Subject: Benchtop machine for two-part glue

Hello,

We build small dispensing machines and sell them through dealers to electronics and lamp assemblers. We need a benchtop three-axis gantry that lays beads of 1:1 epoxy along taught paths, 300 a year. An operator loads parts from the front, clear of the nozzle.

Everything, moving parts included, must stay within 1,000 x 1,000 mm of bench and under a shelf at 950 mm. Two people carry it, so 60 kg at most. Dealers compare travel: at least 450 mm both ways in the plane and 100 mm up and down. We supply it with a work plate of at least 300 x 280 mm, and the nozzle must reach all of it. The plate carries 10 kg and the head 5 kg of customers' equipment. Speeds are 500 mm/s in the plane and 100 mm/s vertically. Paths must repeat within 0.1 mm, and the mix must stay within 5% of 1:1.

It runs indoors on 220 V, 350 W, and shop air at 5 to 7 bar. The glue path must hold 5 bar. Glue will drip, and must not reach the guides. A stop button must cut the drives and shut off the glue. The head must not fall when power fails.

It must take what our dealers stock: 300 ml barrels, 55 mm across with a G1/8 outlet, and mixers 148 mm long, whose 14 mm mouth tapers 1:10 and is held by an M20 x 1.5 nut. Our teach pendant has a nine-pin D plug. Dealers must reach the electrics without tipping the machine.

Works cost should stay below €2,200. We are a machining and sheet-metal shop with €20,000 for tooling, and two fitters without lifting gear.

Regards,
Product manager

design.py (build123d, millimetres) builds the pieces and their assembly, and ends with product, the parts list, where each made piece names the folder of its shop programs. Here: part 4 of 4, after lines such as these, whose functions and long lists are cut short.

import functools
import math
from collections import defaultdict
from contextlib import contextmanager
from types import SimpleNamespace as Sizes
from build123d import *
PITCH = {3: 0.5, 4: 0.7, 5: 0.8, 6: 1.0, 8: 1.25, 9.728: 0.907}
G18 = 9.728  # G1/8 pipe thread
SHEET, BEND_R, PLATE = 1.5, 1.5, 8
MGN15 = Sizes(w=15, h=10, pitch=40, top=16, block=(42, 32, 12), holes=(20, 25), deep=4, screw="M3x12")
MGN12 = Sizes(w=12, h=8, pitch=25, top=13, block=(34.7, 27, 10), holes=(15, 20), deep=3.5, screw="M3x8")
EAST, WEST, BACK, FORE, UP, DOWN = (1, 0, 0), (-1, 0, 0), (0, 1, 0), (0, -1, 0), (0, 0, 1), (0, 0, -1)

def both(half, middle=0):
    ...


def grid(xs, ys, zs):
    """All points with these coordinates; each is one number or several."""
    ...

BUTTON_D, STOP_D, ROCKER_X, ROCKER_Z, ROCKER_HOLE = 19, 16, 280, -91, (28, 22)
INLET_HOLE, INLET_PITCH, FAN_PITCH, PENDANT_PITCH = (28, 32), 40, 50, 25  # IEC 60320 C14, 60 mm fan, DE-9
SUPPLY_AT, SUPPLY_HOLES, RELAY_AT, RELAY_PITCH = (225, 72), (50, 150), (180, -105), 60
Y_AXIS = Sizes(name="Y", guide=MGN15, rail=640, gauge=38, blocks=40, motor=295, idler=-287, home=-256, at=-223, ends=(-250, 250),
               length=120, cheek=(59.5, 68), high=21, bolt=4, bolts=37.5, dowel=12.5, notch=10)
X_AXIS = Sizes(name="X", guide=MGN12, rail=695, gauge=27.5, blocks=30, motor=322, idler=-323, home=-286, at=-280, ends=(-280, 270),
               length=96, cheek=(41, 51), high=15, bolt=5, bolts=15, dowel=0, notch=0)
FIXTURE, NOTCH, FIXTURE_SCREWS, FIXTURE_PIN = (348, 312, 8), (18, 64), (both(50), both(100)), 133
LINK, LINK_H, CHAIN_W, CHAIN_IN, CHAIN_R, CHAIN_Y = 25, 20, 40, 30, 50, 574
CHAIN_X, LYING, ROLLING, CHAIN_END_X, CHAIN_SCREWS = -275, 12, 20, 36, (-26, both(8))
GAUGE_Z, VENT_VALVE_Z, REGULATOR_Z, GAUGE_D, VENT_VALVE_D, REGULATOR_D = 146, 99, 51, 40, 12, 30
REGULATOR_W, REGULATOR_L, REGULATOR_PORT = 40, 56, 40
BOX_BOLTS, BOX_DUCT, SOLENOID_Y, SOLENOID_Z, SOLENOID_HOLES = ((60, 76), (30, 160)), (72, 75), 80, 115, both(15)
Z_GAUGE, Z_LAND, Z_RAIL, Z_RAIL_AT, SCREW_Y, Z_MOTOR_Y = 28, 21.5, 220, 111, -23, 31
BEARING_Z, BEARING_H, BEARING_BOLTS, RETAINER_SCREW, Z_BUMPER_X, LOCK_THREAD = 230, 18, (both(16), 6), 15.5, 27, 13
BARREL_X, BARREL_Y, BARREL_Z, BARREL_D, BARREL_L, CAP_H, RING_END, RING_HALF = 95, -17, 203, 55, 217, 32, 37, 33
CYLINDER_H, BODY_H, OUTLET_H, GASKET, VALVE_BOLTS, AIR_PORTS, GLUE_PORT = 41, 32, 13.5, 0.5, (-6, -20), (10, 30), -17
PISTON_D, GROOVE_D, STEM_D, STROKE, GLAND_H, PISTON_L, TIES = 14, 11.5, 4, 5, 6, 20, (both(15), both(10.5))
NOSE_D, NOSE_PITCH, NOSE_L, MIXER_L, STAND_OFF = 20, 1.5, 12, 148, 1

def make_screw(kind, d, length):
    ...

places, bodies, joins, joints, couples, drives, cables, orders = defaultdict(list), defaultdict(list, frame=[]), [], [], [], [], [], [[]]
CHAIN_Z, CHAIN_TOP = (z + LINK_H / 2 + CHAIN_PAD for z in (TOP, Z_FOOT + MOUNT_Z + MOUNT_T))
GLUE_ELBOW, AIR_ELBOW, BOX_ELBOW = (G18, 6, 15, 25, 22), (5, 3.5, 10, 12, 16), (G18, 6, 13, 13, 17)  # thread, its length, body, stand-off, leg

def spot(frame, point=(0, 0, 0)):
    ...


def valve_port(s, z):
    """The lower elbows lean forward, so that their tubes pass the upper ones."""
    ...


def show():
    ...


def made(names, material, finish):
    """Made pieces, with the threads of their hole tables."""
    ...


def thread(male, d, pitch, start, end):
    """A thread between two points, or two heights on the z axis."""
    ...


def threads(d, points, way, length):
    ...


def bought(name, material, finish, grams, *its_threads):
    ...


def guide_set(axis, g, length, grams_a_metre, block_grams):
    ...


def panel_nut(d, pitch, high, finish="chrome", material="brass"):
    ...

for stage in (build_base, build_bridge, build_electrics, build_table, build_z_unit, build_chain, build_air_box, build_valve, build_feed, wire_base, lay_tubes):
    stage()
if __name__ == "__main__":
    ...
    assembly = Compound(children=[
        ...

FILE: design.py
        *[at * make_screw("Cap", 4, 40) for at in places["Cap screw M4x40"]],  # Cap screw M4x40
        *[at * make_screw("Cap", 4, 45) for at in places["Cap screw M4x45"]],  # Cap screw M4x45
        *[at * make_screw("Cap", 5, 16) for at in places["Cap screw M5x16"]],  # Cap screw M5x16
        *[at * make_screw("Cap", 5, 20) for at in places["Cap screw M5x20"]],  # Cap screw M5x20
        *[at * make_screw("Cap", 6, 16) for at in places["Cap screw M6x16"]],  # Cap screw M6x16
        *[at * make_screw("Cap", 6, 20) for at in places["Cap screw M6x20"]],  # Cap screw M6x20
        *[at * make_screw("Countersunk", 3, 12) for at in places["Countersunk screw M3x12"]],  # Countersunk screw M3x12
        *[at * make_screw("Countersunk", 5, 12) for at in places["Countersunk screw M5x12"]],  # Countersunk screw M5x12
    ])

    PAINT, SILVER, BLUE, BLACK = "#d9dbd6 paint", "#dcdeda anodised aluminium", "#45c4e6 anodised aluminium", "black plastic"
    BRIGHT = "Button screw", "Cap screw M4x10", "Cap screw M5x20"  # screws whose heads are in view
    MOTOR = "stepper motor NEMA 23, 57 x 76, 2.0 N m, 3 A"
    Z_MOTOR = "stepper motor NEMA 23, 57 x 56, 1.2 N m, 3 A, with 24 V power-off brake"
    BALL_SCREW, CHAIN = "ball screw 1210 with flanged nut, ends machined", "cable drag chain 15 x 30, pitch 25, R50"
    START, STOP = "push button switch 19 mm, 24 V 2 A, green ring lamp", "emergency stop switch 16 mm, 24 V 3 A, two normally closed contacts"
    ROCKER, GAUGE = "rocker switch KCD4, two poles, 250 V 16 A, lit", "panel pressure gauge 40 mm, 1 MPa"
    COCK, NEEDLE = "mini ball valve G1/8 to 8 mm hose", "inline needle valve, push-in 6 mm"

    REGULATOR = "low-pressure air regulator AR1500-L, relieving, G1/8, 0.05 to 0.4 MPa"
    IDLER = "toothed idler pulley HTD 3M, 20 teeth, 9 wide, bore 5, on two ball bearings"
    FUSE_BOX = "blade fuse box, six ways on two feeds, 32 V, with three 5 A and three 2 A fuses"
    product = {
        "name": "Benchtop AB glue dispensing gantry",
        "yearly": 300,
        "pieces": {
            **made("Left side member, Right side member, Left column, Right column, Beam, Z housing", "aluminium 6063-T6", SILVER),
            **made("Y bed, Y cover", "aluminium 6063-T6", "#c8d1dc anodised aluminium"),
            **made("Deck panel", "aluminium 5052-H32", "#c8d1dc anodised aluminium"),
            **made("End plate, Column cap, Beam cover, Z cover", "aluminium 5052-H32", SILVER),
            **made("Fascia, Fascia cheek, Rear panel, Bottom panel, X motor cover, Z motor cover, Air box hood, Air box back", "steel DC01", PAINT),
            **made("Left fascia bracket, Right fascia bracket, Tray, Supply strap, Home flag, Bearing retainer", "steel DC01", "zinc steel"),
            **made("End block, Saddle, Table, X carriage, Z top plate, Z bottom plate, Z slider, Bearing block, Z motor plate, Tool plate, "
                   "Valve spacer, Valve body, Valve outlet", "aluminium 6061-T6", SILVER),
            **made("Cross member, Idler fork, Belt jaw, Belt backing", "aluminium 6061-T6", "aluminium"),
            **made("Barrel upright, Barrel ring, Valve cylinder", "aluminium 6061-T6", BLUE),
            **made("Fixture plate, Locator", "phenolic laminate", "#d07f32 plastic"),
            **made("Valve piston, Valve gland, Lantern ring", "brass C360", "brass"),
            **made("Valve stem", "stainless steel 303", "stainless steel"),
            **made("Valve seat", "PTFE", "white plastic"),
            **made("Valve gasket", "rubber EPDM", "black rubber"),
            **made("Motion board", "FR4", "green plastic"),
            **guide_set("Y", MGN15, Y_AXIS.rail, 1060, 59),
            **guide_set("X", MGN12, X_AXIS.rail, 650, 34),
            **guide_set("Z", MGN12, Z_RAIL, 650, 34),
            "Motor stator": bought(MOTOR, "steel", "black paint", 750),
            "Motor rotor": bought(MOTOR, "steel", "steel", 330),
            "Z motor stator": bought(Z_MOTOR, "steel", "black paint", 500),
            "Z motor rotor": bought(Z_MOTOR, "steel", "steel", 210),
            "Z brake": bought(Z_MOTOR, "steel", "blackened steel", 330),
            "Pulley": bought("timing pulley HTD 3M, 20 teeth, 9 wide, bore 8", "aluminium", "aluminium", 12, *threads(4, [(3, 0, 4)], EAST, 7)),
            "Z pulley": bought("timing pulley HTD 3M, 20 teeth, 9 wide, bore 6.35", "aluminium", "aluminium", 13, *threads(4, [(2.5, 0, 4)], EAST, 7.5)),
            "Idler": bought(IDLER, "aluminium", "aluminium", 8),
            "Idler core": bought(IDLER, "steel", "steel", 2),
            "Y belt": bought("timing belt HTD 1224-3M-9", "rubber", "black rubber", 27),
            "X belt": bought("timing belt HTD 1350-3M-9", "rubber", "black rubber", 30),
            "Z belt": bought("timing belt HTD 168-3M-9", "rubber", "black rubber", 4),
            "Ball screw": bought(BALL_SCREW, "steel", "steel", 215, thread(True, 8, 1, BEARING_Z + BEARING_H, BEARING_Z + BEARING_H + LOCK_THREAD)),
            "Ball nut": bought(BALL_SCREW, "steel", "steel", 130),
            "Home sensor": bought("slotted optical sensor, 3 mm gap, 5 V, NPN", "PC", BLACK, 3),
            **{name: bought(f"polyurethane bumper 90 Shore A, 10 x {high}, stud M4", "TPU", "black rubber", 3, thread(True, 4, 0.7, 0, -5))
               for name, high in (("Short bumper", 10), ("Long bumper", 20), ("X bumper", 25))},  # two stop X from full speed in 5 of 10 free mm
            "Foot": bought("machine foot 40 mm with rubber sole, stud M8", "steel", "steel", 90, thread(True, 8, 1.25, 0, 10)),
            "Hole plug": bought("push-in hole plug 11 mm", "TPE", "#cfd1cd plastic", 0.3),
            "Cable clip": bought("self-adhesive cable clip 20 x 20", "PA6", "white plastic", 1),
            "Small grommet": bought("push-in cable grommet, hole 8", "rubber", "black rubber", 0.2),
            "Grommet": bought("push-in cable grommet, hole 14", "rubber", "black rubber", 0.5),
            "Large grommet": bought("push-in cable grommet, hole 22", "rubber", "black rubber", 1.2),
            "Sleeve grommet": bought("push-in sleeve grommet, hole 22, 36 long", "rubber", "black rubber", 6),
            "Stem seal": bought("rod seal 4 x 8 x 4", "rubber EPDM", "black rubber", 0.2),
            "Chain link": bought(CHAIN, "PA6", "#2c333c plastic", 6),
            "Chain fixed end": bought(CHAIN, "PA6", "#2c333c plastic", 7),
            "Chain moving end": bought(CHAIN, "PA6", "#2c333c plastic", 7),
            "Power supply": bought("enclosed power supply LRS-350-24, 230 V to 24 V 14.6 A", "aluminium", "aluminium", 760,
                                   *threads(4, grid(both(SUPPLY_HOLES[0] / 2), both(SUPPLY_HOLES[1] / 2), 0), UP, 6)),
            "Stepper driver": bought("stepper driver DM542, 20 to 50 V, 4.2 A peak", "aluminium", "black paint", 280),
            "Stop relay": bought("power relay, two poles 25 A, coil 24 V, flange mount", "PC", BLACK, 90),
            "Fuse box": bought(FUSE_BOX, "PA6", BLACK, 70),
            "Driver fuse": bought(FUSE_BOX, "PA6", "#c9975b plastic", 1.4),
            "Control fuse": bought(FUSE_BOX, "PA6", "grey plastic", 1.4),
            "Mains inlet": bought("mains inlet IEC C14 with filter and fuse, 250 V 4 A", "PA6", BLACK, 60),
            "Pendant socket": bought("D-sub socket DE-9, flange nuts M3", "steel", "zinc steel", 8, *threads(3, grid(both(PENDANT_PITCH / 2), 0, -SHEET), DOWN, 6)),
            "Fan": bought("fan 60 x 15, 24 V 2 W", "PBT", BLACK, 45),
            "Toothed washer": bought("toothed lock washer DIN 6798, M4", "steel", "zinc steel", 0.2),
            "Earth tag": bought("ring terminal M4", "brass", "brass", 0.4),
            "Push button": bought("push button switch 19 mm, two poles, 24 V 2 A", "stainless steel", "stainless steel", 18, thread(True, BUTTON_D, 1, 0, -14)),
            "Start button": bought(START, "stainless steel", "stainless steel", 18, thread(True, BUTTON_D, 1, 0, -14)),
            "Start lamp": bought(START, "PC", "#35e89a plastic", 1),
            "Stop switch": bought(STOP, "PA6", "#e8b93a plastic", 14, thread(True, STOP_D, 1, 0, -12)),
            "Stop mushroom": bought(STOP, "PA6", "#d8343f plastic", 6),
            "Mains switch": bought(ROCKER, "PA6", BLACK, 12),
            "Mains rocker": bought(ROCKER, "PC", "#f0382c plastic", 2),
            "Button nut": panel_nut(BUTTON_D, 1, 3),
            "Stop nut": panel_nut(STOP_D, 1, 3),
            "Gauge": bought(GAUGE, "steel", "chrome", 55, thread(True, GAUGE_D, 1.5, 0, -20)),
            "Gauge dial": bought(GAUGE, "aluminium", "white paint", 4),
            "Gauge hand": bought(GAUGE, "aluminium", "black paint", 0.1),
            "Gauge nut": panel_nut(GAUGE_D, 1.5, 5),
            "Regulator": bought(REGULATOR, "aluminium", "aluminium", 180, thread(True, REGULATOR_D, 1.5, -SHEET, 7),
                                *(port for s in (-1, 1) for port in threads(G18, grid(0, s * REGULATOR_W / 2, -REGULATOR_PORT), (0, -s, 0), 8))),
            "Regulator elbow": bought("push-in elbow G1/8 to 4 mm", "brass", BLACK, 8, thread(True, G18, PITCH[G18], 0, -6)),
            "Regulator knob": bought(REGULATOR, "ABS", "#3a8cf0 plastic", 10),
            "Regulator nut": panel_nut(REGULATOR_D, 1.5, 6, "#3a8cf0 plastic", "PA6"),
            "Vent valve": bought("panel hand valve 3/2, push-pull, push-in 4 mm, with silencer", "brass", "#3c4247 paint", 35, thread(True, VENT_VALVE_D, 1, -SHEET, 5)),
            "Vent valve nut": panel_nut(VENT_VALVE_D, 1, 3, "#3c4247 paint"),
            "Solenoid valve": bought("solenoid valve 5/2, spring return, 24 V 3 W, push-in 4 mm, with silencers", "aluminium", "aluminium", 120, *threads(3, grid(0, 0, SOLENOID_HOLES), FORE, 8)),
            "Bulkhead fitting": bought("push-in bulkhead union M12, 6 to 4 mm", "brass", "chrome", 16, thread(True, 12, 1, 0, -12)),
            "Bulkhead nut": panel_nut(12, 1, 3),
            "Cap fitting": bought("push-in fitting G1/8 to 6 mm", "brass", "chrome", 9, thread(True, G18, PITCH[G18], 0, -6)),
            "Glue elbow": bought("push-in elbow G1/8 to 8 mm", "PP", BLACK, 7, thread(True, G18, PITCH[G18], 0, -6)),
            "Air elbow": bought("push-in elbow M5 to 6 mm", "brass", BLACK, 5, thread(True, 5, 0.8, 0, -3.5)),
            "Y fitting": bought("push-in Y connector 6 mm", "PBT", BLACK, 7),
            "Supply Y fitting": bought("push-in Y connector 4 mm", "PBT", BLACK, 6),
            "Inline valve": bought(NEEDLE, "PBT", BLACK, 14),
            "Inline needle": bought(NEEDLE, "brass", "chrome", 5),
            "Barrel": bought("dispensing barrel 300 ml, 0.7 MPa", "PP", "#cdd5d8 plastic", 120, thread(True, BARREL_D, 3, BARREL_L - 28, BARREL_L), thread(False, G18, PITCH[G18], 0, 10)),
            "Barrel cap": bought("screw cap for a 300 ml barrel", "PP", "#3d5399 plastic", 35, thread(False, BARREL_D, 3, 8 - CAP_H, 1.6), thread(False, G18, PITCH[G18], 1.6, 8)),
            "Cap seal": bought("flat seal 48 x 54.6 x 2", "rubber EPDM", "black rubber", 1),
            "Stopcock": bought(COCK, "PP", "#45b4e6 plastic", 10, thread(True, G18, PITCH[G18], 0, 7)),
            "Stopcock handle": bought(COCK, "PP", "#d9807c plastic", 1),
            "Mixer": bought("static mixer, bell mouth, 8 mm bore", "PP", "#e2e2dc plastic", 7),
            "Mixer nut": bought("mixer retaining nut M20 x 1.5", "aluminium", "aluminium", 12, thread(False, NOSE_D, NOSE_PITCH, -2, 9)),
            "Grooved pin": bought("grooved pin ISO 8740, 4 x 16", "steel", "steel", 1.5),
            "Screw shim": bought("support washer DIN 988, 8 x 12 x 2", "steel", "steel", 1),
            "Bearing shim": bought("shim ring DIN 988, 16 x 22 x 0.3", "steel", "steel", 0.4),
            "Locknut": {"bought": "ISO10511 M8x1"},
            "Adjuster nut": bought("sealing lock nut M5 with polyamide thread seal", "steel", "zinc steel", 1.3, thread(False, 5, PITCH[5], 0, 4.7)),
            "Standoff": {"bought": "STANDOFF M3x10"},
            "Earth stud": {"bought": "STUD M4x12"},
            "Stem O-ring": {"bought": "ORING 4x1.5"},
            "Gland O-ring": {"bought": "ORING 12x1.5"},
            "Piston O-ring": {"bought": "ORING 11x1.5"},
            **{name: {"bought": f"{standard} {name.removeprefix(kind).split()[0]}", **({"finish": "zinc steel"} if name.startswith(BRIGHT) else {})} for name in places
               for kind, standard in (("Cap screw", "ISO4762"), ("Button screw", "ISO7380"), ("Countersunk screw", "ISO10642"), ("Set screw", "ISO4026"),
                                      ("Dowel", "ISO2338"), ("Nut", "ISO4032"), ("Washer", "ISO7089"), ("Clinch nut", "CLINCH")) if name.startswith(kind)},
            **{f"Bearing {size} {ring} ring": {"bought": f"BEARING {size}"} for size in (608, 688) for ring in ("inner", "outer")},
        },
        "bodies": bodies,
        "joins": joins,  # set screws, valve stems and the screws of motors, rails and carriages also get thread-locker, which is not listed
        "joints": joints,
        "loops": [{"between": [f"link {ROLLING}", "carriage"], "at": [X_AXIS.at + CHAIN_END_X, CHAIN_Y, CHAIN_TOP], "axis": BACK}],
        "couples": couples,
        "drives": drives,
        "tools": [{"on": "Mixer-1", "at": spot(places["Mixer"][0], (0, 0, -MIXER_L)), "payload_kg": 5},
                  {"on": "Fixture plate-1", "at": spot(places["Fixture plate"][0], (0, 0, FIXTURE[2])), "payload_kg": 10}],
        "carries": [{"on": ["Fixture plate-1"], "newtons": 100}, {"on": ["Tool plate-1"], "newtons": 50}],
        # 220 V 2 A: fused inlet, two-pole rocker, supply (6 mm cords, 2 x 0.75 mm2).
        # Earth: from the inlet to its own nut on the rear stud; on to the supply and the frame; from the frame to bottom, fascia,
        # both deck panels and both side members.
        # 24 V 14.6 A from the supply (7 mm pairs, 2.5 mm2): to the fuse box, and through the stop relay (25 A contacts) to its second feed.
        # Unswitched: 2 A fuses to the board (0.5 A) and to the stop circuit (0.1 A; 3 mm pairs, 0.33 mm2).
        # Switched, 9 A at most: a 5 A fuse to each driver (5 mm pairs, 0.75 mm2), and a 2 A fuse to the board's brake and solenoid rail.
        # The stop button's first contact breaks the relay's coil: the drives go dead, the brake closes and the valve shuts.
        # The coil holds itself through the relay's second pole, so that only Reset, with the stop released, brings the power back.
        # The second contact (plug "stop") takes the 5 V from the drivers' step inputs and tells the controller, which so finds a welded relay.
        # 5 V 0.5 A from the board's converter: drivers' inputs, home sensors, start lamp, pendant; 3.3 V for the controller and its 16 MB store.
        # The teach pendant is a plug-in accessory
        # Motors, 3 A a phase from DM542 drivers of 4.2 A (5 mm cables, 4 x 0.34 mm2): Y under the bed, X up the right column,
        # Z up the left column and through the chain. Step and direction: plugs "X drive", "Y drive" and "Z drive";
        # 6400 steps a turn on X and Y (0.0094 mm; 53 kHz at full speed, from timers of the 72 MHz controller), 1600 on Z.
        # Z brake 0.2 A: plug "brake", through the chain. Solenoid 0.13 A: plug "valve", up the left column. Fan 0.1 A: plug "fan".
        # The controller drops the brake as the switched rail falls under 22 V, while the drivers still hold.
        # Home sensors: plugs "X home", "Y home" and "Z home". Purge, reset and start: plug "buttons". There are no encoders.
        "cables": cables,
        "order": orders[0],
        "show": show(),
        "spec": {"grams": 52000, "volts": 220, "watts": 350,
                 "flows": [{"of": glue, "bar": 5, "in": spot(valve_port(s, GLUE_PORT), (GLUE_ELBOW[4] - 2, 0, GLUE_ELBOW[3])),
                            "out": spot(places["Mixer"][0], (0, 0, 4 - MIXER_L)), "open": {valve: STROKE}, "shut": {valve: 0}, "bore": 0.7}
                           for s, valve, glue in ((-1, "valve A", "epoxy resin"), (1, "valve B", "epoxy hardener"))]},
    }
